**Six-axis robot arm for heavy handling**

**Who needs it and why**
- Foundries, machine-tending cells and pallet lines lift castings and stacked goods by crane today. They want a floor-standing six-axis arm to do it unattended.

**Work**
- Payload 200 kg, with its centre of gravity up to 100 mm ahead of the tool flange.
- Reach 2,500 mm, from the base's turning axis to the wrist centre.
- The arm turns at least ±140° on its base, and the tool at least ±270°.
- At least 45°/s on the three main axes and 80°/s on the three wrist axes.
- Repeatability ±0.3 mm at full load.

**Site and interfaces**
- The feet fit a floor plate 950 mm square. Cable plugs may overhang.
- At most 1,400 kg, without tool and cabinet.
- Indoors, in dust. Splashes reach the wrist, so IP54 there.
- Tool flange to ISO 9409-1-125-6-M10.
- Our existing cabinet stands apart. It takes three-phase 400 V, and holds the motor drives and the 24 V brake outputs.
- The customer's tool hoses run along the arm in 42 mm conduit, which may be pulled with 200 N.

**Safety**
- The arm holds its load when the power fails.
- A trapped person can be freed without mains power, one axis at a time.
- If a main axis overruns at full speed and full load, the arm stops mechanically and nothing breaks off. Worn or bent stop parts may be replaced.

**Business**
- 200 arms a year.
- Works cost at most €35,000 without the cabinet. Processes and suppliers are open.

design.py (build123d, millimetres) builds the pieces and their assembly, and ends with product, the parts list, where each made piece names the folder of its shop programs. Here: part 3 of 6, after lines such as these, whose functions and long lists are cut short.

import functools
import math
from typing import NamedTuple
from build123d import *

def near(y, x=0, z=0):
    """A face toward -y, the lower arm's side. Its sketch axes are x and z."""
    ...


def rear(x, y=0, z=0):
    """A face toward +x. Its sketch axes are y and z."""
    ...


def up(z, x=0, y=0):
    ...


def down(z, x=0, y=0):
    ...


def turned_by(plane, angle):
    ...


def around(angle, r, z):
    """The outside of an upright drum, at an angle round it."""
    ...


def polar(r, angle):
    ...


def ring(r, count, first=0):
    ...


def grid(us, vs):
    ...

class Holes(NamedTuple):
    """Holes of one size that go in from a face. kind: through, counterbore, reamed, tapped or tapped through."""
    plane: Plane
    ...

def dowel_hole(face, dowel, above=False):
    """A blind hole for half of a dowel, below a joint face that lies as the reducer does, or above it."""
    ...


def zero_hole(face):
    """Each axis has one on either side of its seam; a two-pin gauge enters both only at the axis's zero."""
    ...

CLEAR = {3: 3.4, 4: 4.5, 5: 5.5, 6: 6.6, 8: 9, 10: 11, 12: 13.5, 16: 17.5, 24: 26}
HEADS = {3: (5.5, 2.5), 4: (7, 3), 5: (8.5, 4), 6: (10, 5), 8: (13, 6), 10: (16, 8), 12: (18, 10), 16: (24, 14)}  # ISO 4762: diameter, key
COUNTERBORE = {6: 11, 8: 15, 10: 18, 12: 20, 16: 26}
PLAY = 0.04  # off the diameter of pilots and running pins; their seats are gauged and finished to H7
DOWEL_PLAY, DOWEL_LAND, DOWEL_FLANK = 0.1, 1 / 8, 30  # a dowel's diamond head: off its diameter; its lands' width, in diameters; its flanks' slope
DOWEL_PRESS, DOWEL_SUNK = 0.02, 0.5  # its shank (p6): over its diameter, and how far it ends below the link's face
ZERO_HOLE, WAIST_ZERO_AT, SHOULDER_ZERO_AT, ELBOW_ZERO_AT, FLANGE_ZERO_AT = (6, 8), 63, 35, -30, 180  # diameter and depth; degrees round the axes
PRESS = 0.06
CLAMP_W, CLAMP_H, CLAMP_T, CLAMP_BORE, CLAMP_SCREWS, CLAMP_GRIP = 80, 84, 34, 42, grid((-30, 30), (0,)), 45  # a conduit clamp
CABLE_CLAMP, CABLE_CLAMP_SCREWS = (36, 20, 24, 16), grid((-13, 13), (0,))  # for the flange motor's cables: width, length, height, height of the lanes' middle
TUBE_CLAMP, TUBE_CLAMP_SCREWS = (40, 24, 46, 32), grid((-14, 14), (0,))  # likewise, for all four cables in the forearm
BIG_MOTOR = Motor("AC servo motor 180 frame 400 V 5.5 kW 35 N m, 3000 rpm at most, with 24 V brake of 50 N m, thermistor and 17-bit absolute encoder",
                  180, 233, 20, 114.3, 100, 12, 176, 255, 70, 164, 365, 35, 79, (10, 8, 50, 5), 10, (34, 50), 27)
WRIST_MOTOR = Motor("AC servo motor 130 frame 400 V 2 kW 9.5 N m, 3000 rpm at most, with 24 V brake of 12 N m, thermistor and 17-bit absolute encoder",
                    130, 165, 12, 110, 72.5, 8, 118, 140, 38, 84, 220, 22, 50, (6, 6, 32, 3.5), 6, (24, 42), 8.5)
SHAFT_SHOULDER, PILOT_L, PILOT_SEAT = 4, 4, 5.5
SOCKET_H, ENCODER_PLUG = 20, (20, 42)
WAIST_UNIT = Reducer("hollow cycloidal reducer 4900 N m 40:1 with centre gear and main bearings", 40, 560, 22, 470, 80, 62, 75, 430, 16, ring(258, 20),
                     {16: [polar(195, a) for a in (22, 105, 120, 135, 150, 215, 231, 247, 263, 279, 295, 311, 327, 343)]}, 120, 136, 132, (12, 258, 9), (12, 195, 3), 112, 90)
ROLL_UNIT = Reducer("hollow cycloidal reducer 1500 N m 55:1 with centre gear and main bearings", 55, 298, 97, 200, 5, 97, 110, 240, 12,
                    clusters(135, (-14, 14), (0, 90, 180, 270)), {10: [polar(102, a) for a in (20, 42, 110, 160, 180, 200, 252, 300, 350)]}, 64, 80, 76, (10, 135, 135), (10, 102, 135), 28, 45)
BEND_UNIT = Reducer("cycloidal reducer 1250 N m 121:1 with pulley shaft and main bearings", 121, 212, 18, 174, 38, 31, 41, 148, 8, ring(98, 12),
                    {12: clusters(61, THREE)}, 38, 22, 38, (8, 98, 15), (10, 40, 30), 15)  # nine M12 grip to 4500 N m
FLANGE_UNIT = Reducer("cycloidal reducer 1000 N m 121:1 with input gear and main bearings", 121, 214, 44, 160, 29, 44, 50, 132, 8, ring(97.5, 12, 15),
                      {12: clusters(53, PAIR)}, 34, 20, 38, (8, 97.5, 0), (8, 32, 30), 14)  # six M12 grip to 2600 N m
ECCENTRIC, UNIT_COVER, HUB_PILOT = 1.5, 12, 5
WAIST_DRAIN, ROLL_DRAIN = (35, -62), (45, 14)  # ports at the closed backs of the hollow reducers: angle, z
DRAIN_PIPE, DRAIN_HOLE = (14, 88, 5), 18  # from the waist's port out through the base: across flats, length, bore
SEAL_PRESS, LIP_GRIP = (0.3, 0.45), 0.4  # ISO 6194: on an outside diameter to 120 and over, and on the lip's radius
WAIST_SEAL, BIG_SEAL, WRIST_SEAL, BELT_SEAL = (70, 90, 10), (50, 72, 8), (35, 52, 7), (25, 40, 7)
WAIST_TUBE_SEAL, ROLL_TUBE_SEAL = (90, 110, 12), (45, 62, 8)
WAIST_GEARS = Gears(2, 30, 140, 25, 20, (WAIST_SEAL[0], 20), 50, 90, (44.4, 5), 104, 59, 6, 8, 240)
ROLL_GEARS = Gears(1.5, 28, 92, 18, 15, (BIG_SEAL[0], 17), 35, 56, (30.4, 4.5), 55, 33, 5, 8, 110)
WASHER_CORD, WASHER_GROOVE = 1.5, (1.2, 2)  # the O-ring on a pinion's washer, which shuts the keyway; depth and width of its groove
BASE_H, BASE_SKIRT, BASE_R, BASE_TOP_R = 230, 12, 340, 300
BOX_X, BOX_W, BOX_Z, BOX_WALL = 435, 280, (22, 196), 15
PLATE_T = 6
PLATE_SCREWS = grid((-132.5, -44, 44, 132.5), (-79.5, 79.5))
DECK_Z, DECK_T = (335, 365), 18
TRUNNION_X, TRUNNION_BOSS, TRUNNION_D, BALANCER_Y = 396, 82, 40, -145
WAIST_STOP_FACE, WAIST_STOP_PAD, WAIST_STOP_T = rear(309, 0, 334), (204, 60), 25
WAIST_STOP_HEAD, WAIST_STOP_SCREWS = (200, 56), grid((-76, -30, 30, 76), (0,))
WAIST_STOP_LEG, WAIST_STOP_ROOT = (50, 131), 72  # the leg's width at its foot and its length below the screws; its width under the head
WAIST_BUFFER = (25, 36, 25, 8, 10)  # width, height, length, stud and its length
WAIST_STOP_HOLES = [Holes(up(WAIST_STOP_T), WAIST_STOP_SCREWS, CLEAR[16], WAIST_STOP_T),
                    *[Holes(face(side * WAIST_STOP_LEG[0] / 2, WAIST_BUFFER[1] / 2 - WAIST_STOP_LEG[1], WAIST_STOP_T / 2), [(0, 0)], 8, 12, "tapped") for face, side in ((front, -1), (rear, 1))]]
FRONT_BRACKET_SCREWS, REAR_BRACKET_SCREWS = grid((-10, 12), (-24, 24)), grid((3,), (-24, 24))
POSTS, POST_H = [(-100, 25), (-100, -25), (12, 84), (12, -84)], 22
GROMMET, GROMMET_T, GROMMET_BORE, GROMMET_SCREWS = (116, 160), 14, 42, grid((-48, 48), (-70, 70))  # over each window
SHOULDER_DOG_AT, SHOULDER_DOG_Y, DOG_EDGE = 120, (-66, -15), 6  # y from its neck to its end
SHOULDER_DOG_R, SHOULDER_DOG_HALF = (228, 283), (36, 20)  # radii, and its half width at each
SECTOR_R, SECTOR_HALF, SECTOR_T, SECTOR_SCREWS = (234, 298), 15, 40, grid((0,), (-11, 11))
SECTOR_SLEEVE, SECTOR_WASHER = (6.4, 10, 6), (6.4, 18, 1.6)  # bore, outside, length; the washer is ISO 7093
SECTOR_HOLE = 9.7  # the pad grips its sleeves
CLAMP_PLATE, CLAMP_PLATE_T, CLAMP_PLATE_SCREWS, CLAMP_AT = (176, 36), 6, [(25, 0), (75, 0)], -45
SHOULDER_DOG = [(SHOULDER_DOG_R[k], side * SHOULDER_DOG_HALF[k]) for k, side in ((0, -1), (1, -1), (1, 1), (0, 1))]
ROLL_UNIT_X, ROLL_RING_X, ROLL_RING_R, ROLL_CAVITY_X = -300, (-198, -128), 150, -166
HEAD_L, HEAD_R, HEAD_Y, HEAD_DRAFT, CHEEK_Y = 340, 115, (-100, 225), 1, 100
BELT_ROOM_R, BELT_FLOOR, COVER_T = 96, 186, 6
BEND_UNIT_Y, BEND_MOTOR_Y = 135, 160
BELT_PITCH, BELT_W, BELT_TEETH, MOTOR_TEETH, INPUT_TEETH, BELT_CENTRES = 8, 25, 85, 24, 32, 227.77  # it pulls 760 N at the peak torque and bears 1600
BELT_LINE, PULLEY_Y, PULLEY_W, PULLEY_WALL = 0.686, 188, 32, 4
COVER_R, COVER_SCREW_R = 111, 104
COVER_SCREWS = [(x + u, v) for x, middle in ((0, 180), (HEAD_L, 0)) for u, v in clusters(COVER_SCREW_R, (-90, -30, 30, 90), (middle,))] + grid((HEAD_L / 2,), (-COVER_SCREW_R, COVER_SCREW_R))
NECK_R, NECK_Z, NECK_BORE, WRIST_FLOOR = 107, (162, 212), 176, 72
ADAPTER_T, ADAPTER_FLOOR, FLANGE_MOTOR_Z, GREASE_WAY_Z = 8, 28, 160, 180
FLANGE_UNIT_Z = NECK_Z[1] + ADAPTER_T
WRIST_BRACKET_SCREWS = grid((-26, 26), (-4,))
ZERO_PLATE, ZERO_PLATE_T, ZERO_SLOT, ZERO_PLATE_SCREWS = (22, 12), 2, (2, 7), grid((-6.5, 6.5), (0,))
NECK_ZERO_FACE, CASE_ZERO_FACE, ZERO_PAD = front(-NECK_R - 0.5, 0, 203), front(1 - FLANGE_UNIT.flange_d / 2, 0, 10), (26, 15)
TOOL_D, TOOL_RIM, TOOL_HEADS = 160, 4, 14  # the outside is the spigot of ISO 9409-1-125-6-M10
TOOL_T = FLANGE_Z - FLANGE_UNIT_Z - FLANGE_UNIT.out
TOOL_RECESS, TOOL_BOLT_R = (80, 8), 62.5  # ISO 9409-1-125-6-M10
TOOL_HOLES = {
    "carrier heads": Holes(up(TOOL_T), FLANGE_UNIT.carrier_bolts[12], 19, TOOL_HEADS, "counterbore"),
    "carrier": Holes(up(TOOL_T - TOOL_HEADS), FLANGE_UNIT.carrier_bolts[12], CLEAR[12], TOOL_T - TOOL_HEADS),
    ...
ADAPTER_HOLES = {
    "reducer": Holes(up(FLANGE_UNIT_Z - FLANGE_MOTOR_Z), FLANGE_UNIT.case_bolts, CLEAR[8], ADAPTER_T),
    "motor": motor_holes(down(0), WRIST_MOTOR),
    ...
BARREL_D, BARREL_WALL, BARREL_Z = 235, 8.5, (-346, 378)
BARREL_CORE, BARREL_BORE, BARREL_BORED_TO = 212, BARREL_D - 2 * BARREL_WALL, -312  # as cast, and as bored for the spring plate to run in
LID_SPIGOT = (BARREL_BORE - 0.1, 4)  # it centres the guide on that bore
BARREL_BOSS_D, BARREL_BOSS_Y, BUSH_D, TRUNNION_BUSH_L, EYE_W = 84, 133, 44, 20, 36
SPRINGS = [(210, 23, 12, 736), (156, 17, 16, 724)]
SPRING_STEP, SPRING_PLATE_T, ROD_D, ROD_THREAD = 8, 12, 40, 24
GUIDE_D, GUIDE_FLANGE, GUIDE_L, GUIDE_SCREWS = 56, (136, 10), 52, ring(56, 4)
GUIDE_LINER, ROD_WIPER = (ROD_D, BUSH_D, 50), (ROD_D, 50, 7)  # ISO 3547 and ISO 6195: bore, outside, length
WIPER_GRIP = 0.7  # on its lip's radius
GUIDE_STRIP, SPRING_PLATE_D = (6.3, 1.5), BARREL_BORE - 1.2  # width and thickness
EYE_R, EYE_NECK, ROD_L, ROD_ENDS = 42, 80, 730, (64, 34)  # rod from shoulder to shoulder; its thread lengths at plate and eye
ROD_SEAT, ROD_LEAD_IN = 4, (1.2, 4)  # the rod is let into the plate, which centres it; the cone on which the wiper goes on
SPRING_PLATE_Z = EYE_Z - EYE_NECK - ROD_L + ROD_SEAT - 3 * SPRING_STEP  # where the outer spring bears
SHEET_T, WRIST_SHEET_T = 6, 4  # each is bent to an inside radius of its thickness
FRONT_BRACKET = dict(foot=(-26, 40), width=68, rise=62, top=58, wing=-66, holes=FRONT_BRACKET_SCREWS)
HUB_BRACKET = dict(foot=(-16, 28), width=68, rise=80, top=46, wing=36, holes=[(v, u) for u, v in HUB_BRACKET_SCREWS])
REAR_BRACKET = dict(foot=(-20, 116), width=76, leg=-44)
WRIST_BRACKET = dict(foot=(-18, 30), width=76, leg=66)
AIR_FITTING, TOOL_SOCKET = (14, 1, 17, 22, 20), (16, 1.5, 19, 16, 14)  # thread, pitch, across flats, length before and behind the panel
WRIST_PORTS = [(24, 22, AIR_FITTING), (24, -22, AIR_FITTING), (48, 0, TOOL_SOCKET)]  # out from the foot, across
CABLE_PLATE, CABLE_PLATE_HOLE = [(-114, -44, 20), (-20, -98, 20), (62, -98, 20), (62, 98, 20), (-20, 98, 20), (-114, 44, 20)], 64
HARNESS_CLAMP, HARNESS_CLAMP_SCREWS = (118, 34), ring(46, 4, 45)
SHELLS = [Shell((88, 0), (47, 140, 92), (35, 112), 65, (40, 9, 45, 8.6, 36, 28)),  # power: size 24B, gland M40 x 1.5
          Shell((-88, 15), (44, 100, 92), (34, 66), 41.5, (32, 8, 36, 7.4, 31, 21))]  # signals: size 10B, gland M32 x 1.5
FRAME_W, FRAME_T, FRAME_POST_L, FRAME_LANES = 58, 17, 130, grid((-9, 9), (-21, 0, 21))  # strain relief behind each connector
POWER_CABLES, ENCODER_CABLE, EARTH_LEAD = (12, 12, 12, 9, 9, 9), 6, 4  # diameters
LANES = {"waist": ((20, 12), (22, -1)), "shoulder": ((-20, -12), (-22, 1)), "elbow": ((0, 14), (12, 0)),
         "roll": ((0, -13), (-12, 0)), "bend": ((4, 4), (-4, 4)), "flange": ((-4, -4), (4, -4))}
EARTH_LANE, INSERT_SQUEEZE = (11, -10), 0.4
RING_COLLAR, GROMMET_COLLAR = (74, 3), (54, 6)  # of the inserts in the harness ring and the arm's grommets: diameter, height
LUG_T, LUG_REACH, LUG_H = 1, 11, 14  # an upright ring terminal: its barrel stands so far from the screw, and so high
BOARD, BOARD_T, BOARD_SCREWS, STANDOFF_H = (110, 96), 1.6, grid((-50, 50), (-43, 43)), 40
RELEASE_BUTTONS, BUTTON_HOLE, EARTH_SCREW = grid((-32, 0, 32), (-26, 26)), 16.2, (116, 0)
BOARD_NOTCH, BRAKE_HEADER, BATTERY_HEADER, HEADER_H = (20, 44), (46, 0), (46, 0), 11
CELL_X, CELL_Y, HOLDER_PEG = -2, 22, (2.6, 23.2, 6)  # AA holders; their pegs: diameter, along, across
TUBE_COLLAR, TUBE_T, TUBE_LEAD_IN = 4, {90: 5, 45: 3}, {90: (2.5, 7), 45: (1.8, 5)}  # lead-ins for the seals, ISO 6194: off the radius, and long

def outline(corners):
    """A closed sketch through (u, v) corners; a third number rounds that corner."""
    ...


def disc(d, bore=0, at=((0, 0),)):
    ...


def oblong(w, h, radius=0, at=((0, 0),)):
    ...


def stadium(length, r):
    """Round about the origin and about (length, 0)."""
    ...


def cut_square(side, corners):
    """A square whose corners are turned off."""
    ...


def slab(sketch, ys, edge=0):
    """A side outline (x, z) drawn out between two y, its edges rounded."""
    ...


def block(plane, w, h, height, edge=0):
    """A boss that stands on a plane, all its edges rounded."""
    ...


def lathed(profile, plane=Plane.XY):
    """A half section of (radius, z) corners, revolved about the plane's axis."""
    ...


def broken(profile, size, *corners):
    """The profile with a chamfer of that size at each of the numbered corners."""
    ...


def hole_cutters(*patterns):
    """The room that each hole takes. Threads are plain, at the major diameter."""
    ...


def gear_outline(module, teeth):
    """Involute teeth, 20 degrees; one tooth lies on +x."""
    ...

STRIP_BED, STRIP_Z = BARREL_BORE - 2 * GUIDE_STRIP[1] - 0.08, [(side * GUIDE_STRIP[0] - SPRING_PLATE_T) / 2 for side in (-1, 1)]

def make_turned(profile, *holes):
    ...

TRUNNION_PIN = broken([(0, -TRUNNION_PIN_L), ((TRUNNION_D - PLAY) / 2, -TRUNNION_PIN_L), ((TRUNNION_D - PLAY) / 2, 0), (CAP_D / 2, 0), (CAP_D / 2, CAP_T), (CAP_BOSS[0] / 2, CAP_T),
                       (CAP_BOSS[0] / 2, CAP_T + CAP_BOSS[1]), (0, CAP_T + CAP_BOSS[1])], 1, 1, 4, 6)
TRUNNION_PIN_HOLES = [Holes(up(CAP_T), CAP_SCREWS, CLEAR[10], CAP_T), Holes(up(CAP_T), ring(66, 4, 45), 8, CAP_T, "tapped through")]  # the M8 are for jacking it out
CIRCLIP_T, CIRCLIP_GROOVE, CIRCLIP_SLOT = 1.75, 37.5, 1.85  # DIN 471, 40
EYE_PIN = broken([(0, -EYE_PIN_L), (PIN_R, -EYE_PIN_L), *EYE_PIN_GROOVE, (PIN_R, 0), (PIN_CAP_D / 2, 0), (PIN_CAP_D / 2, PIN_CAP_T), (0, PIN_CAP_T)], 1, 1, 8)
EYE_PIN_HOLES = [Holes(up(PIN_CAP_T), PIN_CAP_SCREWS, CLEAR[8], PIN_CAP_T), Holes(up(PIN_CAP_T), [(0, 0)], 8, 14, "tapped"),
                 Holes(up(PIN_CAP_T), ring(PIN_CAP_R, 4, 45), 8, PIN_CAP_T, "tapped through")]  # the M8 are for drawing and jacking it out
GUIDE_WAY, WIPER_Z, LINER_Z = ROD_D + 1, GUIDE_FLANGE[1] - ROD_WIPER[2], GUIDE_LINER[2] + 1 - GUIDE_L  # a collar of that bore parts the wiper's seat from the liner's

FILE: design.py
GUIDE_BUSH = broken([(BUSH_D / 2, -GUIDE_L), ((GUIDE_D - PLAY) / 2, -GUIDE_L), ((GUIDE_D - PLAY) / 2, 0), (GUIDE_FLANGE[0] / 2, 0), (GUIDE_FLANGE[0] / 2, GUIDE_FLANGE[1]),
                     (ROD_WIPER[1] / 2, GUIDE_FLANGE[1]), (ROD_WIPER[1] / 2, WIPER_Z), (GUIDE_WAY / 2, WIPER_Z), (GUIDE_WAY / 2, LINER_Z), (BUSH_D / 2, LINER_Z)], 0.8, 0, 1, 4, 5)
GUIDE_HOLES = [Holes(up(GUIDE_FLANGE[1]), GUIDE_SCREWS, CLEAR[8], GUIDE_FLANGE[1]), Holes(up(GUIDE_FLANGE[1]), ring(37, 2), 6, GUIDE_FLANGE[1], "tapped through")]  # the M6 are for jacking it out
ROD_RELIEF = (19.5, 7)  # diameter and width, at both shoulders


def rod_end(shoulder, way, length, lead_in):
    r, (neck, width), (off, cone) = ROD_THREAD / 2, ROD_RELIEF, lead_in
    steps = [(ROD_D / 2, -cone), (ROD_D / 2 - off, 0), (neck / 2, 0), (neck / 2, width), (r, width), (r, length - 2), (r - 2, length), (0, length)]
    return [(u, shoulder + way * z) for u, z in steps]


ROD = rod_end(-ROD_L, -1, ROD_ENDS[0], (1, 1))[::-1] + rod_end(0, 1, ROD_ENDS[1], ROD_LEAD_IN)
ADAPTER_H = FLANGE_UNIT_Z - FLANGE_MOTOR_Z
SEAL_FLOOR = PILOT_SEAT + WRIST_SEAL[2] + 0.5
ADAPTER = broken([(WRIST_MOTOR.pilot / 2, 0), ((NECK_BORE - PLAY) / 2, 0), ((NECK_BORE - PLAY) / 2, ADAPTER_H - ADAPTER_T), (NECK_R, ADAPTER_H - ADAPTER_T), (NECK_R, ADAPTER_H),
                  (FLANGE_UNIT.body_d / 2, ADAPTER_H), (FLANGE_UNIT.body_d / 2, ADAPTER_FLOOR), (20.5, ADAPTER_FLOOR), (20.5, SEAL_FLOOR), (WRIST_SEAL[1] / 2, SEAL_FLOOR),
                  (WRIST_SEAL[1] / 2, PILOT_SEAT), (WRIST_MOTOR.pilot / 2, PILOT_SEAT)], 0.6, 0, 1, 5, 10)
TOOL_PILOT_HOLE = 18
TOOL_FLANGE = broken([(TOOL_PILOT_HOLE / 2, 0), (FLANGE_UNIT.carrier_d / 2, 0), (FLANGE_UNIT.carrier_d / 2, -TOOL_RIM), (TOOL_D / 2, -TOOL_RIM), (TOOL_D / 2, TOOL_T), (TOOL_RECESS[0] / 2, TOOL_T),
                      (TOOL_RECESS[0] / 2, TOOL_T - TOOL_RECESS[1]), (TOOL_PILOT_HOLE / 2, TOOL_T - TOOL_RECESS[1])], 1, 2, 3, 4, 5)


def tube_profile(d, seat, reach):
    """A cable guard: pressed in over the seat's length from z = 0, with a collar under it, and reaching down through the reducer."""
    bore, r, (off, cone) = d / 2 - TUBE_T[d], d / 2, TUBE_LEAD_IN[d]
    return broken([(bore, -reach), (r - off, -reach), (r, cone - reach), (r, -TUBE_COLLAR), (r + 4, -TUBE_COLLAR), (r + 4, 0), (r + PRESS / 2, 0), (r + PRESS / 2, seat), (bore, seat)], 0.8, 0, 7, 8)


WAIST_TUBE = tube_profile(WAIST_UNIT.tube, DECK_T, DECK_Z[1] - DECK_T - BASE_H + WAIST_UNIT.back + 4)
ROLL_TUBE = tube_profile(ROLL_UNIT.tube, ROLL_RING_X[1] - ROLL_CAVITY_X, ROLL_CAVITY_X - ROLL_UNIT_X + ROLL_UNIT.back + 4)


def pinion_profile(g, motor):
    """The blank, from the motor shaft's shoulder outward: the seal's land with its lead-in, then the teeth's stock."""
    tip, floor, (land, land_l) = g.module * (g.pinion + 2) / 2, motor.shaft_l - SHAFT_SHOULDER + 0.5, g.land
    return broken([(motor.shaft / 2, 0), (land / 2, 0), (land / 2, land_l - 5), (land / 2 - 2, land_l), (tip, land_l), (tip, g.length), (g.washer[0] / 2, g.length),
                   (g.washer[0] / 2, floor), (motor.shaft / 2, floor)], 0.8, 0, 1, 6)


def washer_ring(g):
    """Bore and cord of the O-ring on a pinion's washer."""
    return round(g.washer[0] - 2 * WASHER_GROOVE[0], 1), WASHER_CORD


def washer_profile(g, motor, grooved=True):
    (d, t), bore = g.washer, CLEAR[motor.end_screw] / 2
    r, root, low, high = d / 2 - 0.1, washer_ring(g)[0] / 2, (t - WASHER_GROOVE[1]) / 2, (t + WASHER_GROOVE[1]) / 2
    ring_groove = [(r, low), (root, low), (root, high), (r, high)] if grooved else []
    return [(bore, 0), (r - 0.3, 0), (r, 0.3), *ring_groove, (r, t - 0.3), (r - 0.3, t), (bore, t)]


def wheel_profile(g):
    tip = g.module * (g.wheel + 2) / 2
    return broken([(g.pilot / 2, 0), (tip, 0), (tip, g.wheel_w), (g.recess / 2, g.wheel_w), (g.recess / 2, g.web), (g.pilot / 2, g.web)], 0.6, 0)


def wheel_holes(g):
    return Holes(up(g.web), ring(g.bolt_r, 6), CLEAR[g.screw], g.web)


def keyway_top(motor):
    return motor.shaft / 2 + motor.key[1] - motor.key[3] + 0.3


def make_pinion(g, motor):
    with BuildPart() as pinion:
        add(lathed(pinion_profile(g, motor)))
        extrude(up(g.land[1]) * disc(g.land[0], g.neck), amount=g.length - g.pinion_w - g.land[1], mode=Mode.SUBTRACT)  # the hob runs out here
        extrude(up(g.length - g.pinion_w) * (disc(g.module * (g.pinion + 4)) - gear_outline(g.module, g.pinion)), amount=g.pinion_w, mode=Mode.SUBTRACT)
        extrude(up(0, keyway_top(motor) / 2) * oblong(keyway_top(motor), motor.key[0]), amount=g.length, mode=Mode.SUBTRACT)
    return pinion.part


def make_wheel(g):
    with BuildPart() as wheel:
        extrude(gear_outline(g.module, g.wheel), amount=g.wheel_w)
        extrude(up(g.web) * disc(g.recess), amount=g.wheel_w, mode=Mode.SUBTRACT)
        add(lathed([(0, 0), (g.pilot / 2 + 0.6, 0), (g.pilot / 2, 0.6), (g.pilot / 2, g.web), (0, g.web)]), mode=Mode.SUBTRACT)
        add(hole_cutters(wheel_holes(g)), mode=Mode.SUBTRACT)
    return wheel.part


def make_waist_pinion():
    return make_pinion(WAIST_GEARS, BIG_MOTOR)


def make_roll_pinion():
    return make_pinion(ROLL_GEARS, WRIST_MOTOR)


def make_waist_pinion_washer():
    return make_turned(washer_profile(WAIST_GEARS, BIG_MOTOR))


def make_roll_pinion_washer():
    return make_turned(washer_profile(ROLL_GEARS, WRIST_MOTOR))


def make_waist_wheel():
    return make_wheel(WAIST_GEARS)


def make_roll_wheel():
    return make_wheel(ROLL_GEARS)


def make_waist_cable_tube():
    return make_turned(WAIST_TUBE)


def make_roll_cable_tube():
    return make_turned(ROLL_TUBE)


@functools.cache
def make_trunnion_pin():
    return make_turned(TRUNNION_PIN, *TRUNNION_PIN_HOLES)


def make_eye_pin():
    return make_turned(EYE_PIN, *EYE_PIN_HOLES)


def make_guide_bush():
    return make_turned(GUIDE_BUSH, *GUIDE_HOLES)


def make_balancer_rod():
    return make_turned(ROD)


def make_wrist_adapter():
    return make_turned(ADAPTER, *ADAPTER_HOLES.values())


def make_tool_flange():
    return make_turned(TOOL_FLANGE, *TOOL_HOLES.values())


def spring_length(k):
    return BARREL_Z[1] - LID_SPIGOT[1] - SPRING_PLATE_Z - 2 * k * SPRING_STEP


def make_spring(k):
    outside, wire, *_ = SPRINGS[k]
    with BuildPart() as spring:
        extrude(disc(outside, outside - 2 * wire), amount=spring_length(k))
    return spring.part


def make_outer_spring():
    return make_spring(0)


def make_inner_spring():
    return make_spring(1)


# ================================================================ plate and sheet
def make_plate(shape, thickness, *holes):
    """A flat piece: an outline less (diameter, places) holes."""
    with BuildPart() as plate:
        extrude(shape, amount=thickness)
        for d, at in holes:
            extrude(disc(d, 0, at), amount=thickness, mode=Mode.SUBTRACT)
    return plate.part


def make_belt_cover():
    return make_plate(stadium(HEAD_L, COVER_R), COVER_T, (CLEAR[5], COVER_SCREWS))


CLAMP_TAPS = [(CLAMP_AT + u, v) for u, v in CLAMP_SCREWS]


@functools.cache
def make_clamp_plate():
    return make_plate(oblong(*CLAMP_PLATE, 3), CLAMP_PLATE_T, (CLEAR[8], CLAMP_PLATE_SCREWS), (6, CLAMP_TAPS))


def make_cable_plate():
    return make_plate(outline(CABLE_PLATE), PLATE_T, (CABLE_PLATE_HOLE, [(0, 0)]), (CLEAR[6], POSTS), (6, HARNESS_CLAMP_SCREWS))


CONNECTOR_TAPS = [(shell.at[0] + u, shell.at[1] + v) for shell in SHELLS for u, v in shell.screws]


def make_connector_plate():
    with BuildPart() as plate:
        add(make_plate(oblong(BOX_W, BOX_Z[1] - BOX_Z[0], 8), PLATE_T, (CLEAR[6], PLATE_SCREWS), (4, CONNECTOR_TAPS), (3, BOARD_SCREWS),
                       (6, [EARTH_SCREW]), (BUTTON_HOLE, RELEASE_BUTTONS), (TOOL_SOCKET[0] + 0.4, [(0, 0)])))
        for shell in SHELLS:
            extrude(oblong(*shell.cut, 0, [shell.at]), amount=PLATE_T, mode=Mode.SUBTRACT)
    return plate.part


def waist_stop_outline():
    """The leg tapers, so that it yields over a length and doesn't tear at its root."""
    (head, high), (leg, length) = (size / 2 for size in WAIST_STOP_HEAD), WAIST_STOP_LEG
    half = [(leg / 2, -length), (leg / 2, WAIST_BUFFER[1] + 2 - length), (WAIST_STOP_ROOT / 2, -high, 8), (head, -high, 6), (head, high, 6)]
    return outline([*half, *[(-u, *rest) for u, *rest in half[::-1]]])


def make_waist_stop():
    with BuildPart() as stop:
        extrude(waist_stop_outline(), amount=WAIST_STOP_T)
        add(hole_cutters(*WAIST_STOP_HOLES), mode=Mode.SUBTRACT)
    return stop.part


@functools.cache
def make_zero_plate():
    return make_plate(oblong(*ZERO_PLATE, 2) - oblong(*ZERO_SLOT), ZERO_PLATE_T, (CLEAR[3], ZERO_PLATE_SCREWS))


def sector_outline():
    inner, outer = SECTOR_R
    with BuildSketch() as sketch:
        Circle(outer)
        Circle(inner, mode=Mode.SUBTRACT)
        add(outline([(0, 0), polar(2 * outer, -SECTOR_HALF), polar(2 * outer, SECTOR_HALF)]), mode=Mode.INTERSECT)
        add(outline([(u, v, DOG_EDGE) if u > inner else (u, v) for u, v in SHOULDER_DOG]), mode=Mode.SUBTRACT)
    return sketch.sketch


SECTOR_SEAT_R = SHOULDER_DOG_R[1] + SECTOR_SLEEVE[2]
SECTOR_HOLES = [Holes(turned_by(rear(r, 0, SECTOR_T / 2), 90), SECTOR_SCREWS, d, depth, kind)
                for r, d, depth, kind in ((SECTOR_R[1], SECTOR_WASHER[1] + 1, SECTOR_R[1] - SECTOR_SEAT_R, "counterbore"), (SECTOR_SEAT_R, SECTOR_HOLE, SECTOR_SLEEVE[2], "through"))]


def make_stop_pad():
    with BuildPart() as pad:
        extrude(sector_outline(), amount=SECTOR_T)
        for pattern in SECTOR_HOLES:
            add(hole_cutters(pattern), mode=Mode.SUBTRACT)
    return pad.part


def bent_side(corners, width):
    """A strip of sheet whose side view (x, z) has these corners, centred on y."""
    return slab(outline(corners), (-width / 2, width / 2))


def z_clamp_face(foot, rise, top, wing, **_):
    """Where the clamp stands on a Z bracket's wing."""
    return turned_by(up(rise, foot[1] + top - CLAMP_T / 2 - 2, wing), 90)


def make_z_bracket(foot, width, rise, top, wing, holes):
    """A foot on z = 0, a web, and a raised leg with a wing to one side that takes a clamp."""
    t, inner, outer, (x0, x1) = SHEET_T, SHEET_T, 2 * SHEET_T, foot
    face = z_clamp_face(foot, rise, top, wing)
    with BuildPart() as bracket:
        add(bent_side([(x0, 0), (x1, 0, outer), (x1, rise - t, inner), (x1 + top, rise - t), (x1 + top, rise), (x1 - t, rise, outer), (x1 - t, t, inner), (x0, t)], width))
        extrude(face * oblong(CLAMP_W, CLAMP_T + 4), amount=-t)
        extrude(disc(CLEAR[8], 0, holes), amount=t, mode=Mode.SUBTRACT)
        extrude(face * disc(6, 0, CLAMP_SCREWS), amount=-t, mode=Mode.SUBTRACT)
    return bracket.part


def make_front_bracket():
    return make_z_bracket(**FRONT_BRACKET)


def make_hub_bracket():
    return make_z_bracket(**HUB_BRACKET)


def angle_side(t, foot, width, leg):
    """A foot on z = 0 and a leg at its +x end, standing up or hanging down."""
    inner, outer, (x0, x1) = t, 2 * t, foot
    if leg > 0:
        return bent_side([(x0, 0), (x1, 0, outer), (x1, leg), (x1 - t, leg), (x1 - t, t, inner), (x0, t)], width)
    return bent_side([(x0, 0), (x1 - t, 0, inner), (x1 - t, leg), (x1, leg), (x1, t, outer), (x0, t)], width)


REAR_CLAMP_FACE = rear(REAR_BRACKET["foot"][1], 0, REAR_BRACKET["leg"] / 2 - 2)
WRIST_PORT_FACE = rear(WRIST_BRACKET["foot"][1])


def make_rear_bracket():
    with BuildPart() as bracket:
        add(angle_side(SHEET_T, **REAR_BRACKET))
        extrude(disc(CLEAR[8], 0, REAR_BRACKET_SCREWS), amount=SHEET_T, mode=Mode.SUBTRACT)
        extrude(REAR_CLAMP_FACE * disc(6, 0, CLAMP_SCREWS), amount=-SHEET_T, mode=Mode.SUBTRACT)
    return bracket.part


def make_wrist_bracket():
    with BuildPart() as bracket:
        add(angle_side(WRIST_SHEET_T, **WRIST_BRACKET))
        extrude(disc(CLEAR[6], 0, [(v, u) for u, v in WRIST_BRACKET_SCREWS]), amount=WRIST_SHEET_T, mode=Mode.SUBTRACT)
        for out, across, (thread, *_) in WRIST_PORTS:
            extrude(WRIST_PORT_FACE * disc(thread + 0.4, 0, [(across, out)]), amount=-WRIST_SHEET_T, mode=Mode.SUBTRACT)
    return bracket.part


def battery_board_outline():
    """Notched, to let a plug reach the board behind it."""
    (u, v), (deep, wide) = (size / 2 for size in BOARD), BOARD_NOTCH
    return outline([(-u, -v), (u, -v), (u, v), (-u, v), (-u, wide / 2), (deep - u, wide / 2, 2), (deep - u, -wide / 2, 2), (-u, -wide / 2)])


def make_encoder_battery_board():
    peg, along, across = HOLDER_PEG
    return make_plate(battery_board_outline(), BOARD_T, (3.2, BOARD_SCREWS), (peg, [(CELL_X + side * along, y - side * across) for y in (CELL_Y, -CELL_Y) for side in (1, -1)]))


def make_brake_release_board():
    return make_plate(oblong(*BOARD), BOARD_T, (3.2, BOARD_SCREWS))


# ================================================================ bought: servo motors. The flange's face is z = 0, the shaft points to +z, the sockets to +x
def motor_rooms(m):
    """Radius of the housing's bore, and the z at which the winding room, the brake room and the encoder room begin and end."""
    winding = (-m.flange_t - 8, -m.body_l + 8)
    brake = (-m.body_l - 10, -m.body_l - m.brake_l + 6)
    return 0.42 * m.body, winding, brake, (brake[1] - 8, -m.length + 5)


def motor_bearing_size(m):
    return m.shaft + 5, 2 * m.shaft + 4, 0.25 * m.shaft + 5.5


def socket_planes(m, cap_turn=0):
    """Mouths of the power socket and the encoder socket; the encoder's cap can be fitted turned."""
    return rear(m.body / 2 + SOCKET_H, 0, -0.58 * m.body_l), Plane(Rot(0, 0, cap_turn) * rear(m.cap / 2 + SOCKET_H + 14, 0, -m.length + 22).location)


@functools.cache
def make_motor_frame(m, cap_turn=0):
    bore, winding, brake, encoder = motor_rooms(m)
    journal, bearing, width = motor_bearing_size(m)
    bolts, relief = ring(m.bolt_r, 4, 45), HEADS[m.screw][0] + 8
    with BuildPart() as frame:
        extrude(cut_square(m.flange, m.corners), amount=-m.flange_t)
        add(lathed(broken([(0, 0), ((m.pilot - PLAY) / 2, 0), ((m.pilot - PLAY) / 2, PILOT_L), (0, PILOT_L)], 0.6, 2)))
        # ribbed square stator housing, relieved at its corners for the screws
        with BuildSketch(up(-m.flange_t)):
            add(cut_square(m.body, 1.19 * m.body))
            add(disc(relief, 0, bolts), mode=Mode.SUBTRACT)
            with PolarLocations(m.body / 2, 4):
                Rectangle(6, 0.34 * m.body, mode=Mode.SUBTRACT)
        extrude(amount=m.flange_t - m.body_l)
        # round brake housing and encoder cap, with a duct for the brake's leads
        add(lathed([(0, -m.body_l), (0.49 * m.body, -m.body_l), (0.49 * m.body, -m.body_l - m.brake_l, 3), (m.cap / 2, -m.body_l - m.brake_l), (m.cap / 2, -m.length, 4), (0, -m.length)]))
        if m.cap > 100:
            add(block(turned_by(up(-m.body_l + 5), 160).shift_origin((*polar(0.47 * m.body, 160), -m.body_l + 5)), 26, 18, m.body_l - m.length - 3))
        for mouth, (d, _) in zip(socket_planes(m, cap_turn), (m.plugs, ENCODER_PLUG)):
            extrude(mouth.offset(-SOCKET_H + 8) * oblong(d + 14, d + 14, 3), amount=-30)
            extrude(mouth * disc(d - 4), amount=-SOCKET_H)
        add(lathed([(0, PILOT_L), (journal / 2 + 0.5, PILOT_L), (journal / 2 + 0.5, winding[0] + width), (bearing / 2, winding[0] + width), (bearing / 2, winding[0]), (bore, winding[0]),
                    (bore, winding[1]), (bearing / 2, winding[1]), (bearing / 2, winding[1] - width), (journal / 2 + 0.5, winding[1] - width), (journal / 2 + 0.5, brake[0]), (bore, brake[0]),
                    (bore, brake[1]), (8, brake[1]), (8, encoder[0]), (m.cap / 2 - 5, encoder[0]), (m.cap / 2 - 5, encoder[1]), (0, encoder[1])]), mode=Mode.SUBTRACT)
        extrude(disc(CLEAR[m.screw], 0, bolts), amount=-m.flange_t, mode=Mode.SUBTRACT)
    return frame.part


@functools.cache
def make_motor_stator(m):
    bore, (start, end), *_ = motor_rooms(m)
    gap, head = 0.58 * bore, 0.14 * (start - end)
    return make_turned([(gap + 3, start - 3, 3), (bore - 6, start - 3, 3), (bore - 6, start - head), (bore, start - head), (bore, end + head), (bore - 6, end + head),
                        (bore - 6, end + 3, 3), (gap + 3, end + 3, 3), (gap + 3, end + head), (gap, end + head), (gap, start - head), (gap + 3, start - head)])


def key_place(m):
    """The key in its seat in the shaft, on the +x side."""
    return Plane((m.shaft / 2 - m.key[3], 0, m.shaft_l - 3 - m.key[2] / 2), x_dir=(0, 0, 1), z_dir=(1, 0, 0))


def shaft_end_hole(m, z):
    return Holes(up(z), [(0, 0)], m.end_screw, 2.4 * m.end_screw, "tapped")


@functools.cache
def make_motor_rotor(m):
    bore, (start, end), brake, encoder = motor_rooms(m)
    journal, magnets, head = motor_bearing_size(m)[0] / 2 - PLAY / 2, 0.58 * bore - 1, 0.14 * (start - end)
    with BuildPart() as rotor:
        add(lathed(broken([(0, m.shaft_l), ((m.shaft - PLAY) / 2, m.shaft_l), ((m.shaft - PLAY) / 2, SHAFT_SHOULDER), (journal, SHAFT_SHOULDER), (journal, start - 0.05), (journal + 3, start - 0.05),
                           (journal + 3, start - head), (magnets, start - head), (magnets, end + head), (journal + 3, end + head), (journal + 3, end + 0.05), (journal, end + 0.05),
                           (journal, brake[1] + 3), (5, brake[1] + 3), (5, encoder[0] - 14), (0, encoder[0] - 14)], 1, 1)))
        with BuildSketch(key_place(m)):
            SlotOverall(m.key[2], m.key[0])
        extrude(amount=m.key[1], mode=Mode.SUBTRACT)
        add(hole_cutters(shaft_end_hole(m, m.shaft_l)), mode=Mode.SUBTRACT)
    return rotor.part


def make_ball_ring(bore, outside, width):
    """A ball bearing: its two rings and the row of balls between them, from z = 0 up."""
    race = 0.28 * (outside - bore) / 2
    with BuildPart() as bearing:
        with BuildSketch(Plane.XZ):
            with Locations((bore / 2 + race / 2, width / 2), (outside / 2 - race / 2, width / 2)):
                Rectangle(race, width)
            with Locations(((bore + outside) / 4, width / 2)):
                Ellipse(0.31 * (outside - bore) / 2, min(0.31 * (outside - bore) / 2, 0.42 * width))
        revolve(axis=Axis.Z)
    return bearing.part


@functools.cache
def make_motor_bearings(m):
    return make_ball_ring(*motor_bearing_size(m))


def motor_bearing_places(m):
    winding = motor_rooms(m)[1]
    return [Pos(0, 0, winding[0]), Pos(0, 0, winding[1] - motor_bearing_size(m)[2])]


@functools.cache
def make_motor_brake(m):
    """Coil body, armature plate and friction disc."""
    bore, _, (start, end), _ = motor_rooms(m)
    inner, plate = motor_bearing_size(m)[0] / 2 + 0.3, end + 0.62 * (start - end)
    return make_turned([(inner + 4, end), (bore - 3, end), (bore - 3, plate), (bore - 9, plate), (bore - 9, plate + 4), (bore - 3, plate + 4), (bore - 3, start - 1), (inner, start - 1), (inner, plate), (inner + 4, plate)])


@functools.cache
def make_motor_encoder(m):
    start, end = motor_rooms(m)[3]
    return make_turned([(5.1, start), (29, start), (29, end + 4, 3), (0, end + 4), (0, start - 15), (5.1, start - 15)])


@functools.cache
def make_key(m, length=0):
    with BuildPart() as key:
        with BuildSketch():
            SlotOverall(length or m.key[2], m.key[0])
        extrude(amount=m.key[1])
    return key.part


@functools.cache
def make_plug(d, length):
    """A keyed circular plug: its coupling nut goes 8 over the socket, whose mouth is z = 0."""
    return make_turned([(d / 2 - 2, -8), (d / 2 + 1, -8), (d / 2 + 1, 8), (d / 2 - 1, 10), (d / 2 - 1, length - 16), (d / 2 - 3, length - 14), (d / 2 - 3, length - 3), (d / 2 - 5, length), (0, length), (0, 0), (d / 2 - 2, 0)])

# ================================================================ bought: cycloidal reducers. Pins and teeth are left undrawn
def levels(u):
    """Heights inside a reducer, from the back to the carrier's face."""
    floor = -u.back + (UNIT_COVER if u.tube else 0)
    names, shares = ("hold", "back bearing", "discs", "middle", "front bearing", "lip", "planets"), (0.04, 0.14, 0.27, 0.445, 0.62, 0.75, 0.85)
    return {"floor": floor, **{name: round(floor + share * (u.out - floor), 1) for name, share in zip(names, shares)}}


def case_ring(u):
    """Bore and cord of the O-ring under the case's flange."""
    return (u.body_d + 5, 3) if u.body_d > 250 else (u.body_d + 5, 2)


def carrier_ring(u):
    """Bore and cord of the O-ring in the carrier's face."""
    return (u.carrier_d - 12, 3) if u.carrier_d > 250 else (u.carrier_d - 8.5, 2)


def groove(ring_size, plane):
    bore, cord = ring_size
    middle = (bore + cord) / 2
    return lathed([(middle - 0.65 * cord, 0), (middle + 0.65 * cord, 0), (middle + 0.65 * cord, -0.8 * cord), (middle - 0.65 * cord, -0.8 * cord)], plane)


def make_o_ring(ring_size):
    bore, cord = ring_size
    with BuildPart() as o_ring:
        Torus((bore + cord) / 2, cord / 2)
    return o_ring.part


WAIST_PORT = Holes(around(WAIST_DRAIN[0], WAIST_UNIT.body_d / 2, WAIST_DRAIN[1]), [(0, 0)], 10, 14, "tapped through", 1)
ROLL_PORT = Holes(around(ROLL_DRAIN[0], ROLL_UNIT.flange_d / 2, ROLL_DRAIN[1]), [(0, 0)], 10, 23, "tapped through", 1)
CASE_ZERO_HOLES = Holes(CASE_ZERO_FACE, ZERO_PLATE_SCREWS, 3, 8, "tapped")
CASE_GAUGE_HOLE = zero_hole(around(FLANGE_ZERO_AT, FLANGE_UNIT.flange_d / 2, FLANGE_UNIT.flange_t - 9))  # the partner of the tool flange's


def case_holes(u):
    dowel = dowel_hole(up(0), u.case_dowel, True)
    if u is ROLL_UNIT:
        return [Holes(down(0), u.case_bolts, u.case_screw, 24, "tapped"), dowel, ROLL_PORT]
    more = [Holes(up(u.flange_t), u.case_bolts, 14, 9, "counterbore"), CASE_ZERO_HOLES, CASE_GAUGE_HOLE] if u is FLANGE_UNIT else [WAIST_PORT] if u is WAIST_UNIT else []
    return [Holes(up(u.flange_t), u.case_bolts, CLEAR[u.case_screw], u.flange_t), dowel, *more]


def carrier_holes(u):
    deepest = math.floor(u.out - levels(u)["lip"])
    return [*[Holes(up(u.out), at, m, min({10: 18, 12: 22, 16: 28}[m], deepest), "tapped") for m, at in u.carrier_bolts.items()], dowel_hole(up(u.out), u.carrier_dowel)]


def make_reducer_case(u):
    z, bore, pins, body = levels(u), u.carrier_d / 2 + 6, 0.475 * u.carrier_d, (u.body_d - PLAY) / 2
    edge = [(u.flange_d / 2, u.flange_t)] + ([(body, u.flange_t), (body, u.top)] if u.top > u.flange_t else [])
    back = [(bore, -u.back)]
    if u.tube:  # a closed back, with a seat for the cable tube's seal
        _, seal, width = WAIST_TUBE_SEAL if u is WAIST_UNIT else ROLL_TUBE_SEAL
        back = [(bore, z["floor"]), (seal / 2, z["floor"]), (seal / 2, -u.back)]
    with BuildPart() as case:
        add(lathed([(body - 1, -u.back), (body, 1 - u.back), (body, 0), (u.flange_d / 2, 0), *edge, (bore, u.top), (bore, z["front bearing"]), (pins, z["front bearing"]),
                    (pins, z["discs"]), (bore, z["discs"]), *back]))
        if not u.tube:
            add(groove(case_ring(u), down(0)), mode=Mode.SUBTRACT)
        if u is FLANGE_UNIT:
            extrude(CASE_ZERO_FACE * oblong(2 * ZERO_PAD[0], ZERO_PAD[1]), amount=2, mode=Mode.SUBTRACT)
        for pattern in case_holes(u):
            add(hole_cutters(pattern), mode=Mode.SUBTRACT)
    return case.part


def reducer_parts(u):
    """Places and diameters of the three cranks, the three posts and the planets."""
    r = u.carrier_d / 2
    crank = round(0.15 * r if u.tube else 0.21 * r)
    post_r, post = (0.66 * r, 0.26 * r) if u.tube else (0.62 * r, 0.36 * r)
    return ring(u.crank_r, 3, 90), crank, ring(post_r, 3, 30), post, 2 * u.crank_r - u.sun_d - 1


def make_reducer_carrier(u):
    z, r = levels(u), (u.carrier_d - PLAY) / 2
    cranks, crank, posts, post, planet = reducer_parts(u)
    seat, centre = 0.43 * u.carrier_d - PLAY / 2, u.centre_d / 2 + 0.05
    with BuildPart() as carrier:
        add(lathed([(centre, z["front bearing"]), (seat, z["front bearing"]), (seat, z["lip"] + 0.05), (r, z["lip"] + 0.05), (r, u.out - 0.6), (r - 0.6, u.out), (centre, u.out)]))
        add(lathed([(centre, z["hold"]), (seat + 4, z["hold"]), (seat + 4, z["back bearing"] - 0.05), (seat, z["back bearing"] - 0.05), (seat, z["discs"]), (centre, z["discs"])]))
        extrude(up(z["discs"]) * disc(post, 0, posts), amount=z["front bearing"] - z["discs"])
        extrude(up(z["hold"]) * disc(crank + 0.1, 0, cranks), amount=u.out - z["hold"], mode=Mode.SUBTRACT)
        extrude(up(z["planets"]) * (disc(planet + 2, 0, cranks) + disc(u.sun_d + 8)), amount=u.out - z["planets"], mode=Mode.SUBTRACT)
        if u is BEND_UNIT:  # the seat of the pulley shaft's locating bearing
            extrude(up(z["back bearing"] - 0.05) * disc(u.centre_d + 5.1), amount=6.1, mode=Mode.SUBTRACT)
        add(groove(carrier_ring(u), up(u.out)), mode=Mode.SUBTRACT)
        add(hole_cutters(*carrier_holes(u)), mode=Mode.SUBTRACT)
    return carrier.part


def make_main_bearing(u):
    z = levels(u)
    return make_ball_ring(0.86 * u.carrier_d, u.carrier_d + 12, z["discs"] - z["back bearing"])


def main_bearing_places(u):
    z = levels(u)
    return [Pos(0, 0, z["back bearing"]), Pos(0, 0, z["lip"] - z["discs"] + z["back bearing"])]


def make_cycloid_disc(u):
    z = levels(u)
    cranks, crank, posts, post, _ = reducer_parts(u)
    return make_plate(disc(0.95 * u.carrier_d - 2 * ECCENTRIC - 0.4), z["middle"] - z["discs"] - 0.4, (u.centre_d + 2 * ECCENTRIC + 1, [(0, 0)]),
                      (crank + 2 * ECCENTRIC + 1.1, cranks), (post + 2 * ECCENTRIC + 1, posts))


def disc_places(u):
    z = levels(u)
    return [Pos(ECCENTRIC, 0, z["discs"] + 0.1), Pos(-ECCENTRIC, 0, z["middle"] + 0.1)]


def make_crankshaft(u):
    """Two eccentrics, half a turn apart, and the planet gear."""
    z = levels(u)
    _, crank, _, _, planet = reducer_parts(u)
    with BuildPart() as shaft:
        extrude(up(z["hold"] + 1) * disc(crank), amount=z["planets"] - z["hold"])
        for place in disc_places(u):
            extrude(Plane(place) * disc(crank + 2 * ECCENTRIC + 1), amount=z["middle"] - z["discs"] - 0.4)
        extrude(up(z["planets"] + 0.5) * disc(planet), amount=u.out - z["planets"] - 2.5)
    return shaft.part


def crank_places(u):
    return [Pos(x, y) for x, y in reducer_parts(u)[0]]


@functools.cache
def make_lip_seal(size):
    """Shaft, outside, width; the air side is z = 0."""
    r, outer, w = size[0] / 2 - LIP_GRIP, (size[1] + SEAL_PRESS[size[1] > 120]) / 2, size[2]
    h = outer - r
    return make_turned([(outer - 0.4, 0), (outer, 0.5), (outer, w), (outer - 0.25 * h, w), (outer - 0.25 * h, 0.3 * w), (r + 0.45 * h, 0.3 * w), (r + 0.45 * h, 0.9 * w), (r + 0.15 * h, 0.9 * w),
                        (r, 0.72 * w), (r + 0.2 * h, 0.3 * w), (r + 0.2 * h, 0)])


def make_output_seal(u):
    return make_lip_seal((u.carrier_d - PLAY, u.carrier_d + 12, 8))


def input_floor(motor, gap):
    """Where the motor's shaft ends in the input gear, whose z = 0 is the reducer's."""
    return motor.shaft_l - gap


def make_input_gear(u, motor, seal, gap):
    """A keyed sleeve for the motor's shaft, with a lead-in for its seal, a stem and the sun gear; a screw draws it onto the shaft's end."""
    z, floor, mouth = levels(u), input_floor(motor, gap), SHAFT_SHOULDER + 0.5 - gap
    stem, well = u.sun_d / 2 - 1.5, HEADS[motor.end_screw][0] / 2 + 1
    with BuildPart() as gear:
        add(lathed(broken([(motor.shaft / 2, mouth), (seal[0] / 2, mouth), (seal[0] / 2, floor + 1), (seal[0] / 2 - 2, floor + 6), (stem, floor + 6), (stem, z["planets"] + 0.5), (u.sun_d / 2, z["planets"] + 0.5),
                           (u.sun_d / 2, u.out - 2), (well, u.out - 2), (well, floor + 8), (CLEAR[motor.end_screw] / 2, floor + 8), (CLEAR[motor.end_screw] / 2, floor), (motor.shaft / 2, floor)], 1, 0, 1)))
        extrude(up(mouth, keyway_top(motor) / 2) * oblong(keyway_top(motor), motor.key[0]), amount=floor - mouth, mode=Mode.SUBTRACT)
    return gear.part


def hub_holes(u, g, rise):
    return Holes(up(u.out + rise), ring(g.bolt_r, 6), g.screw, 2 * g.screw + 2, "tapped")


def make_centre_gear(u, g, rise):
    """The hollow input: it runs in the carrier, meshes with the planets and carries the wheel."""
    z, bore, r, face = levels(u), u.tube / 2 + 2.5, u.centre_d / 2, u.out + rise
    with BuildPart() as gear:
        add(lathed([(bore, z["floor"] + 1), (r, z["floor"] + 1), (r, z["planets"] + 0.1), (u.sun_d / 2, z["planets"] + 0.1), (u.sun_d / 2, u.out - 2), (r, u.out - 2), (r, face),
                    ((g.pilot - PLAY) / 2, face), ((g.pilot - PLAY) / 2, face + HUB_PILOT), (bore, face + HUB_PILOT)]))
        add(hole_cutters(hub_holes(u, g, rise)), mode=Mode.SUBTRACT)
    return gear.part


STUB_KEY_L, STUB_L, STUB_CONE = 22, 26, 4  # the cone leads the seal onto its land
STUB_END = BEND_UNIT_Y - PULLEY_Y - STUB_L
STUB_KEY = Plane((WRIST_MOTOR.shaft / 2 - WRIST_MOTOR.key[3], 0, STUB_END + 2 + STUB_KEY_L / 2), x_dir=(0, 0, 1), z_dir=(1, 0, 0))
STUB_HOLE = Holes(down(STUB_END), [(0, 0)], WRIST_MOTOR.end_screw, 14.4, "tapped")


def make_pulley_shaft():
    """The bend reducer's input: sun gear, journal, seal land and a keyed stub like the motor's."""
    u, z, r = BEND_UNIT, levels(BEND_UNIT), (WRIST_MOTOR.shaft - PLAY) / 2
    shoulder = BEND_UNIT_Y - PULLEY_Y
    with BuildPart() as shaft:
        add(lathed([(0, STUB_END), (r - 1, STUB_END), (r, STUB_END + 1), (r, shoulder), (BELT_SEAL[0] / 2, shoulder + STUB_CONE), (BELT_SEAL[0] / 2, z["hold"]), (u.centre_d / 2, z["hold"]),
                    (u.centre_d / 2, z["planets"] - 1), (u.sun_d / 2, z["planets"] - 1), (u.sun_d / 2, u.out - 2), (0, u.out - 2)]))
        extrude(up(z["back bearing"]) * disc(u.centre_d + 5), amount=6)
        with BuildSketch(STUB_KEY):
            SlotOverall(STUB_KEY_L, WRIST_MOTOR.key[0])
        extrude(amount=WRIST_MOTOR.key[1], mode=Mode.SUBTRACT)
        add(hole_cutters(STUB_HOLE), mode=Mode.SUBTRACT)
    return shaft.part


# ================================================================ bought: belt drive, fasteners and fittings
def pitch_radius(teeth):
    return teeth * BELT_PITCH / (2 * math.pi)


PULLEY_BORE_L = BEND_MOTOR_Y + WRIST_MOTOR.shaft_l - PULLEY_Y


def make_pulley(teeth, bore_l):
    """Flanged, bored and keyed from z = 0, with an end wall for the shaft's screw."""
    tip, m = pitch_radius(teeth) - BELT_LINE, WRIST_MOTOR
    with BuildPart() as pulley:
        add(lathed([(m.shaft / 2, 0), (tip + 3, 0), (tip + 3, 2), (tip, 2), (tip, PULLEY_W - 2), (tip + 3, PULLEY_W - 2), (tip + 3, PULLEY_W), (6.5, PULLEY_W),
                    (6.5, bore_l + PULLEY_WALL), (CLEAR[6] / 2, bore_l + PULLEY_WALL), (CLEAR[6] / 2, bore_l), (m.shaft / 2, bore_l)]))
        extrude(up(2) * disc(5.1, 0, ring(tip - 0.9, teeth)), amount=PULLEY_W - 4, mode=Mode.SUBTRACT)
        extrude(up(0, keyway_top(m) / 2) * oblong(keyway_top(m), m.key[0]), amount=bore_l, mode=Mode.SUBTRACT)
    return pulley.part


def make_belt():
    """Round the input pulley at the origin and the motor's along +x; its teeth are left undrawn"""
    def loop(grow):
        big, small = (pitch_radius(n) + grow for n in (INPUT_TEETH, MOTOR_TEETH))
        turn = math.degrees(math.acos((big - small) / BELT_CENTRES))
        (x0, y0), (x1, y1) = polar(big, turn), polar(small, turn)
        with BuildSketch() as sketch:
            with BuildLine():
                Line((x0, y0), (BELT_CENTRES + x1, y1))
                ThreePointArc((BELT_CENTRES + x1, y1), (BELT_CENTRES + small, 0), (BELT_CENTRES + x1, -y1))
                Line((BELT_CENTRES + x1, -y1), (x0, -y0))
                ThreePointArc((x0, -y0), (-big, 0), (x0, y0))
            make_face()
        return sketch.sketch

    with BuildPart() as belt:
        extrude(loop(1.5), amount=BELT_W)
        extrude(loop(-BELT_LINE), amount=BELT_W, mode=Mode.SUBTRACT)
    return belt.part


def hexagon(across):
    with BuildSketch() as sketch:
        RegularPolygon(across / 2, 6, major_radius=False)
    return sketch.sketch


@functools.cache
def make_screw(m, length, low=False):
    """ISO 4762, or with a low head DIN 7984."""
    (head, key), high = HEADS[m], 2 * m / 3 if low else m
    with BuildPart() as screw:
        add(lathed([(0, -length), (m / 2 - 0.6, -length), (m / 2, 0.6 - length), (m / 2, 0), (head / 2, 0), (head / 2, 0.9 * high), (0.44 * head, high), (0, high)]))
        extrude(up(high) * hexagon(key - low), amount=-0.55 * high, mode=Mode.SUBTRACT)
    return screw.part


@functools.cache
def make_lock_nut(m):
    """ISO 7040, with a nylon insert."""
    across, thread, height = {8: (13, 6.8, 9.2), 24: (36, 21.5, 28.7)}[m]
    with BuildPart() as nut:
        extrude(hexagon(across), amount=thread)
        add(lathed([(0, thread), (0.47 * across, thread), (0.4 * across, height), (0, height)]))
        extrude(disc(m), amount=height, mode=Mode.SUBTRACT)
    return nut.part


def make_dowel(d, length):
    """A diamond pin, from z = 0 up: a round shank one diameter long, and a head that bears on two lands, toward +y and -y."""
    shank, r, land = (d + DOWEL_PRESS) / 2, (d - DOWEL_PLAY) / 2, DOWEL_LAND * d / 2
    corner = land + r * math.tan(math.radians(DOWEL_FLANK))
    diamond = outline([(corner, 0), (land, r), (-land, r), (-corner, 0), (-land, -r), (land, -r)])
    with BuildPart() as diamond_pin:
        add(lathed(broken([(0, 0), (shank, 0), (shank, d), (r, d), (r, length), (0, length)], d / 10, 1, 4)))
        extrude(up(d) * (disc(2 * d) - diamond), amount=length - d, mode=Mode.SUBTRACT)
    return diamond_pin.part


@functools.cache
def make_washer(bore, outside, thickness):
    return make_plate(disc(outside, bore), thickness)


def make_circlip():
    """It thins toward its two lugs."""
    with BuildPart() as ring_part:
        extrude(disc(CIRCLIP_GROOVE + 7, 0, [(0, 0.9)]) + (oblong(15.6, 12, 0, [(0, -19)]) & disc(CIRCLIP_GROOVE + 12)), amount=CIRCLIP_T)
        extrude(disc(CIRCLIP_GROOVE) + oblong(5.6, 30, 0, [(0, -15)]) + disc(2.5, 0, grid((-5.3, 5.3), (-21.6,))), amount=CIRCLIP_T, mode=Mode.SUBTRACT)
    return ring_part.part


def make_bush():
    return make_washer(TRUNNION_D, BUSH_D + PRESS, TRUNNION_BUSH_L)


def make_guide_liner():
    """Pressed into its H7 seat, it leaves the rod 0.06 of play."""
    bore, outside, length = GUIDE_LINER
    return make_washer(bore + 0.06, outside + PRESS, length)


def make_rod_wiper():
    """In a steel case; it stands on z = 0, and its lip looks out."""
    r, outer, w = ROD_WIPER[0] / 2, (ROD_WIPER[1] + PRESS) / 2, ROD_WIPER[2]
    return make_turned([(r + 1, 0), (outer - 0.4, 0), (outer, 0.5), (outer, w), (outer - 1.5, w), (outer - 2.5, w - 2), (r + 1, w + 3), (r - WIPER_GRIP, w + 3), (r + 1, w - 3)])


def make_guide_strip():
    """It is cut from the roll and laid into its groove, with a gap between its ends."""
    width, thickness = GUIDE_STRIP
    return make_plate(disc(STRIP_BED + 2 * thickness, STRIP_BED) - oblong(BARREL_BORE, 5, 0, [(BARREL_BORE / 2, 0)]), width - 0.1)


@functools.cache
def make_grease_plug(d=10, length=8):
    """Headless, with a hexagon socket; it goes in flush. The taper of DIN 906 is left undrawn"""
    with BuildPart() as plug:
        add(lathed(broken([(0, -length), (d / 2, -length), (d / 2, 0), (0, 0)], 0.6, 1)))
        extrude(hexagon(d / 2), amount=-3 - d / 10, mode=Mode.SUBTRACT)
    return plug.part


def make_buffer(d, height, stud, stud_l, well=0):
    """well: the diameter of a hole in its face, through which a key reaches the stud."""
    middle = [(well / 2, height), (well / 2, height / 3), (0, height / 3)] if well else [(0, height)]
    return make_turned([(0, -stud_l), (stud / 2, -stud_l), (stud / 2, 0), (d / 2, 0), (d / 2, height, 3), *middle])


def make_waist_buffer():
    width, height, length, stud, stud_l = WAIST_BUFFER
    with BuildPart() as buffer:
        extrude(oblong(height, width, 2), amount=length)
        fillet(buffer.faces().sort_by(Axis.Z)[-1].edges(), 1.5)
        extrude(disc(stud), amount=-stud_l)
    return buffer.part


def make_drain_pipe():
    """M10 x 1, male at z = 0 and female at its far end."""
    across, length, bore = DRAIN_PIPE
    with BuildPart() as pipe:
        extrude(hexagon(across), amount=length)
        extrude(disc(10), amount=-9)
        extrude(up(length) * disc(10), amount=-10, mode=Mode.SUBTRACT)
        extrude(up(length) * disc(bore), amount=-length - 9, mode=Mode.SUBTRACT)
    return pipe.part


@functools.cache
def make_standoff(m, across, height, stud):
    with BuildPart() as standoff:
        extrude(hexagon(across), amount=height)
        extrude(disc(m), amount=-stud)
        extrude(up(height) * disc(m), amount=-2 * m, mode=Mode.SUBTRACT)
    return standoff.part


def make_frame_post():
    """Tapped M4 at both ends."""
    with BuildPart() as post:
        extrude(hexagon(7), amount=FRAME_POST_L)
        for end in (down(0), up(FRAME_POST_L)):
            extrude(end * disc(4), amount=-10, mode=Mode.SUBTRACT)
    return post.part


def make_cable_frame(shell, cables, *more):
    """A split frame whose slit rubber inserts grip each cable; drawn as one piece"""
    return make_plate(oblong(FRAME_W, 2 * shell.screw_v + 9, 3), FRAME_T, (CLEAR[4], shell.screws), *[(d + 0.5, [at]) for d, at in (*zip(cables, FRAME_LANES), *more)])


def make_arm_grommet():
    """A split plate that closes on a rubber insert; its halves are drawn as one"""
    with BuildPart() as grommet:
        add(make_plate(oblong(*GROMMET, 10), GROMMET_T, (CLEAR[6], GROMMET_SCREWS), (GROMMET_BORE, [(0, 0)])))
        fillet([e for e in grommet.edges().filter_by(GeomType.CIRCLE) if abs(e.radius - GROMMET_BORE / 2) < 0.01], 1)
    return grommet.part


def make_earth_lug():
    """The ring lies on z = 0 round its screw, and the barrel stands up on +x."""
    with BuildPart() as lug:
        extrude(disc(12) + oblong(LUG_REACH, 5, 0, [(LUG_REACH / 2, 0)]) - disc(6.4), amount=LUG_T)
        extrude(disc(5.6, 0, [(LUG_REACH, 0)]), amount=LUG_H)
    return lug.part


def make_rod_end():
    """The eye's middle is the origin, its pin lies along y, and its tapped neck points to -z."""
    with BuildPart() as end:
        extrude(near(EYE_W / 2 - 3) * disc(2 * EYE_R), amount=EYE_W - 6)
        extrude(near(EYE_W / 2) * disc(54), amount=EYE_W)
        extrude(up(-EYE_NECK) * oblong(48, EYE_W - 4, 6), amount=EYE_NECK - EYE_R / 2)
        extrude(near(EYE_W / 2) * disc(TRUNNION_D), amount=EYE_W, mode=Mode.SUBTRACT)
        extrude(up(-EYE_NECK) * disc(ROD_THREAD), amount=ROD_ENDS[1] + 6, mode=Mode.SUBTRACT)
    return end.part


@functools.cache
def make_conduit_clamp():
    """A polyamide holder: its foot is z = 0 and its bore lies along y. Its two halves are drawn as one"""
    centre = CLAMP_H - CLAMP_W / 2
    with BuildPart() as clamp:
        add(slab(outline([(-CLAMP_W / 2, 0), (CLAMP_W / 2, 0), (CLAMP_W / 2, CLAMP_H, CLAMP_W / 2 - 3), (-CLAMP_W / 2, CLAMP_H, CLAMP_W / 2 - 3)]), (-CLAMP_T / 2, CLAMP_T / 2), 2))
        extrude(near(CLAMP_T / 2, 0, centre) * disc(CLAMP_BORE), amount=CLAMP_T, mode=Mode.SUBTRACT)
        add(hole_cutters(Holes(up(CLAMP_H), CLAMP_SCREWS, COUNTERBORE[6], CLAMP_H - CLAMP_GRIP, "counterbore")), mode=Mode.SUBTRACT)
        add(hole_cutters(Holes(up(CLAMP_GRIP), CLAMP_SCREWS, CLEAR[6], CLAMP_GRIP)), mode=Mode.SUBTRACT)
    return clamp.part


def lanes_of(*joints):
    """Diameter and lane of both cables of these motors."""
    return [(d, lane) for joint in joints for d, lane in zip((POWER_CABLES[list(LANES).index(joint)], ENCODER_CABLE), LANES[joint])]


ARM_MOTORS = ("elbow", "roll", "bend", "flange")
ARM_CABLES, WAIST_CABLES = ([*lanes_of(*joints), (EARTH_LEAD, EARTH_LANE)] for joints in (ARM_MOTORS, LANES))


def make_clamp_insert(cables, bore=CLAMP_BORE, length=CLAMP_T, collar=None):
    """Slit rubber that fills a split bore and grips each cable in a hole of its own size; its slits are left undrawn"""
    with BuildPart() as insert:
        extrude(disc(bore + INSERT_SQUEEZE), amount=length)
        if collar:
            extrude(up(length) * disc(collar[0]), amount=collar[1])
        for d, lane in cables:
            extrude(disc(d, 0, [lane]), amount=2 * length, mode=Mode.SUBTRACT)
    return insert.part


def make_harness_ring_insert():
    """It goes through the ring and lines the hole in the cable plate too."""
    return make_clamp_insert(WAIST_CABLES, CABLE_PLATE_HOLE, PLATE_T + HARNESS_CLAMP[1], RING_COLLAR)


def make_grommet_insert(way):
    """way: 1 where the cables leave the arm, and -1 where they enter it, with their lanes seen from behind."""
    return make_clamp_insert([(d, (way * u, v)) for d, (u, v) in ARM_CABLES], GROMMET_BORE, GROMMET_T, GROMMET_COLLAR)


def make_cable_clamp(size, cables, screws):
    """A rubber-lined block: its foot is z = 0 and the cables lie along y. Its halves and lining are drawn as one"""
    width, length, height, middle = size
    with BuildPart() as clamp:
        extrude(oblong(width, length, 3), amount=height)
        for d, lane in cables:
            extrude(near(length / 2, 0, middle) * disc(d, 0, [lane]), amount=length, mode=Mode.SUBTRACT)
        add(hole_cutters(screws), mode=Mode.SUBTRACT)
    return clamp.part


CABLE_CLAMP_HOLES, TUBE_CLAMP_HOLES = Holes(up(CABLE_CLAMP[2]), CABLE_CLAMP_SCREWS, CLEAR[4], CABLE_CLAMP[2]), Holes(down(0), TUBE_CLAMP_SCREWS, 5, 13, "tapped")


def make_harness_clamp():
    """It closes on the insert that grips the bundle above the waist. Its two halves are drawn as one"""
    d, height = HARNESS_CLAMP
    return make_turned([(CABLE_PLATE_HOLE / 2, 0, 1), (d / 2, 0), (d / 2, height / 2 - 1), (d / 2 - 2, height / 2), (d / 2, height / 2 + 1), (d / 2, height, 3), (CABLE_PLATE_HOLE / 2, height, 1)],
                       Holes(up(height), HARNESS_CLAMP_SCREWS, CLEAR[6], height))
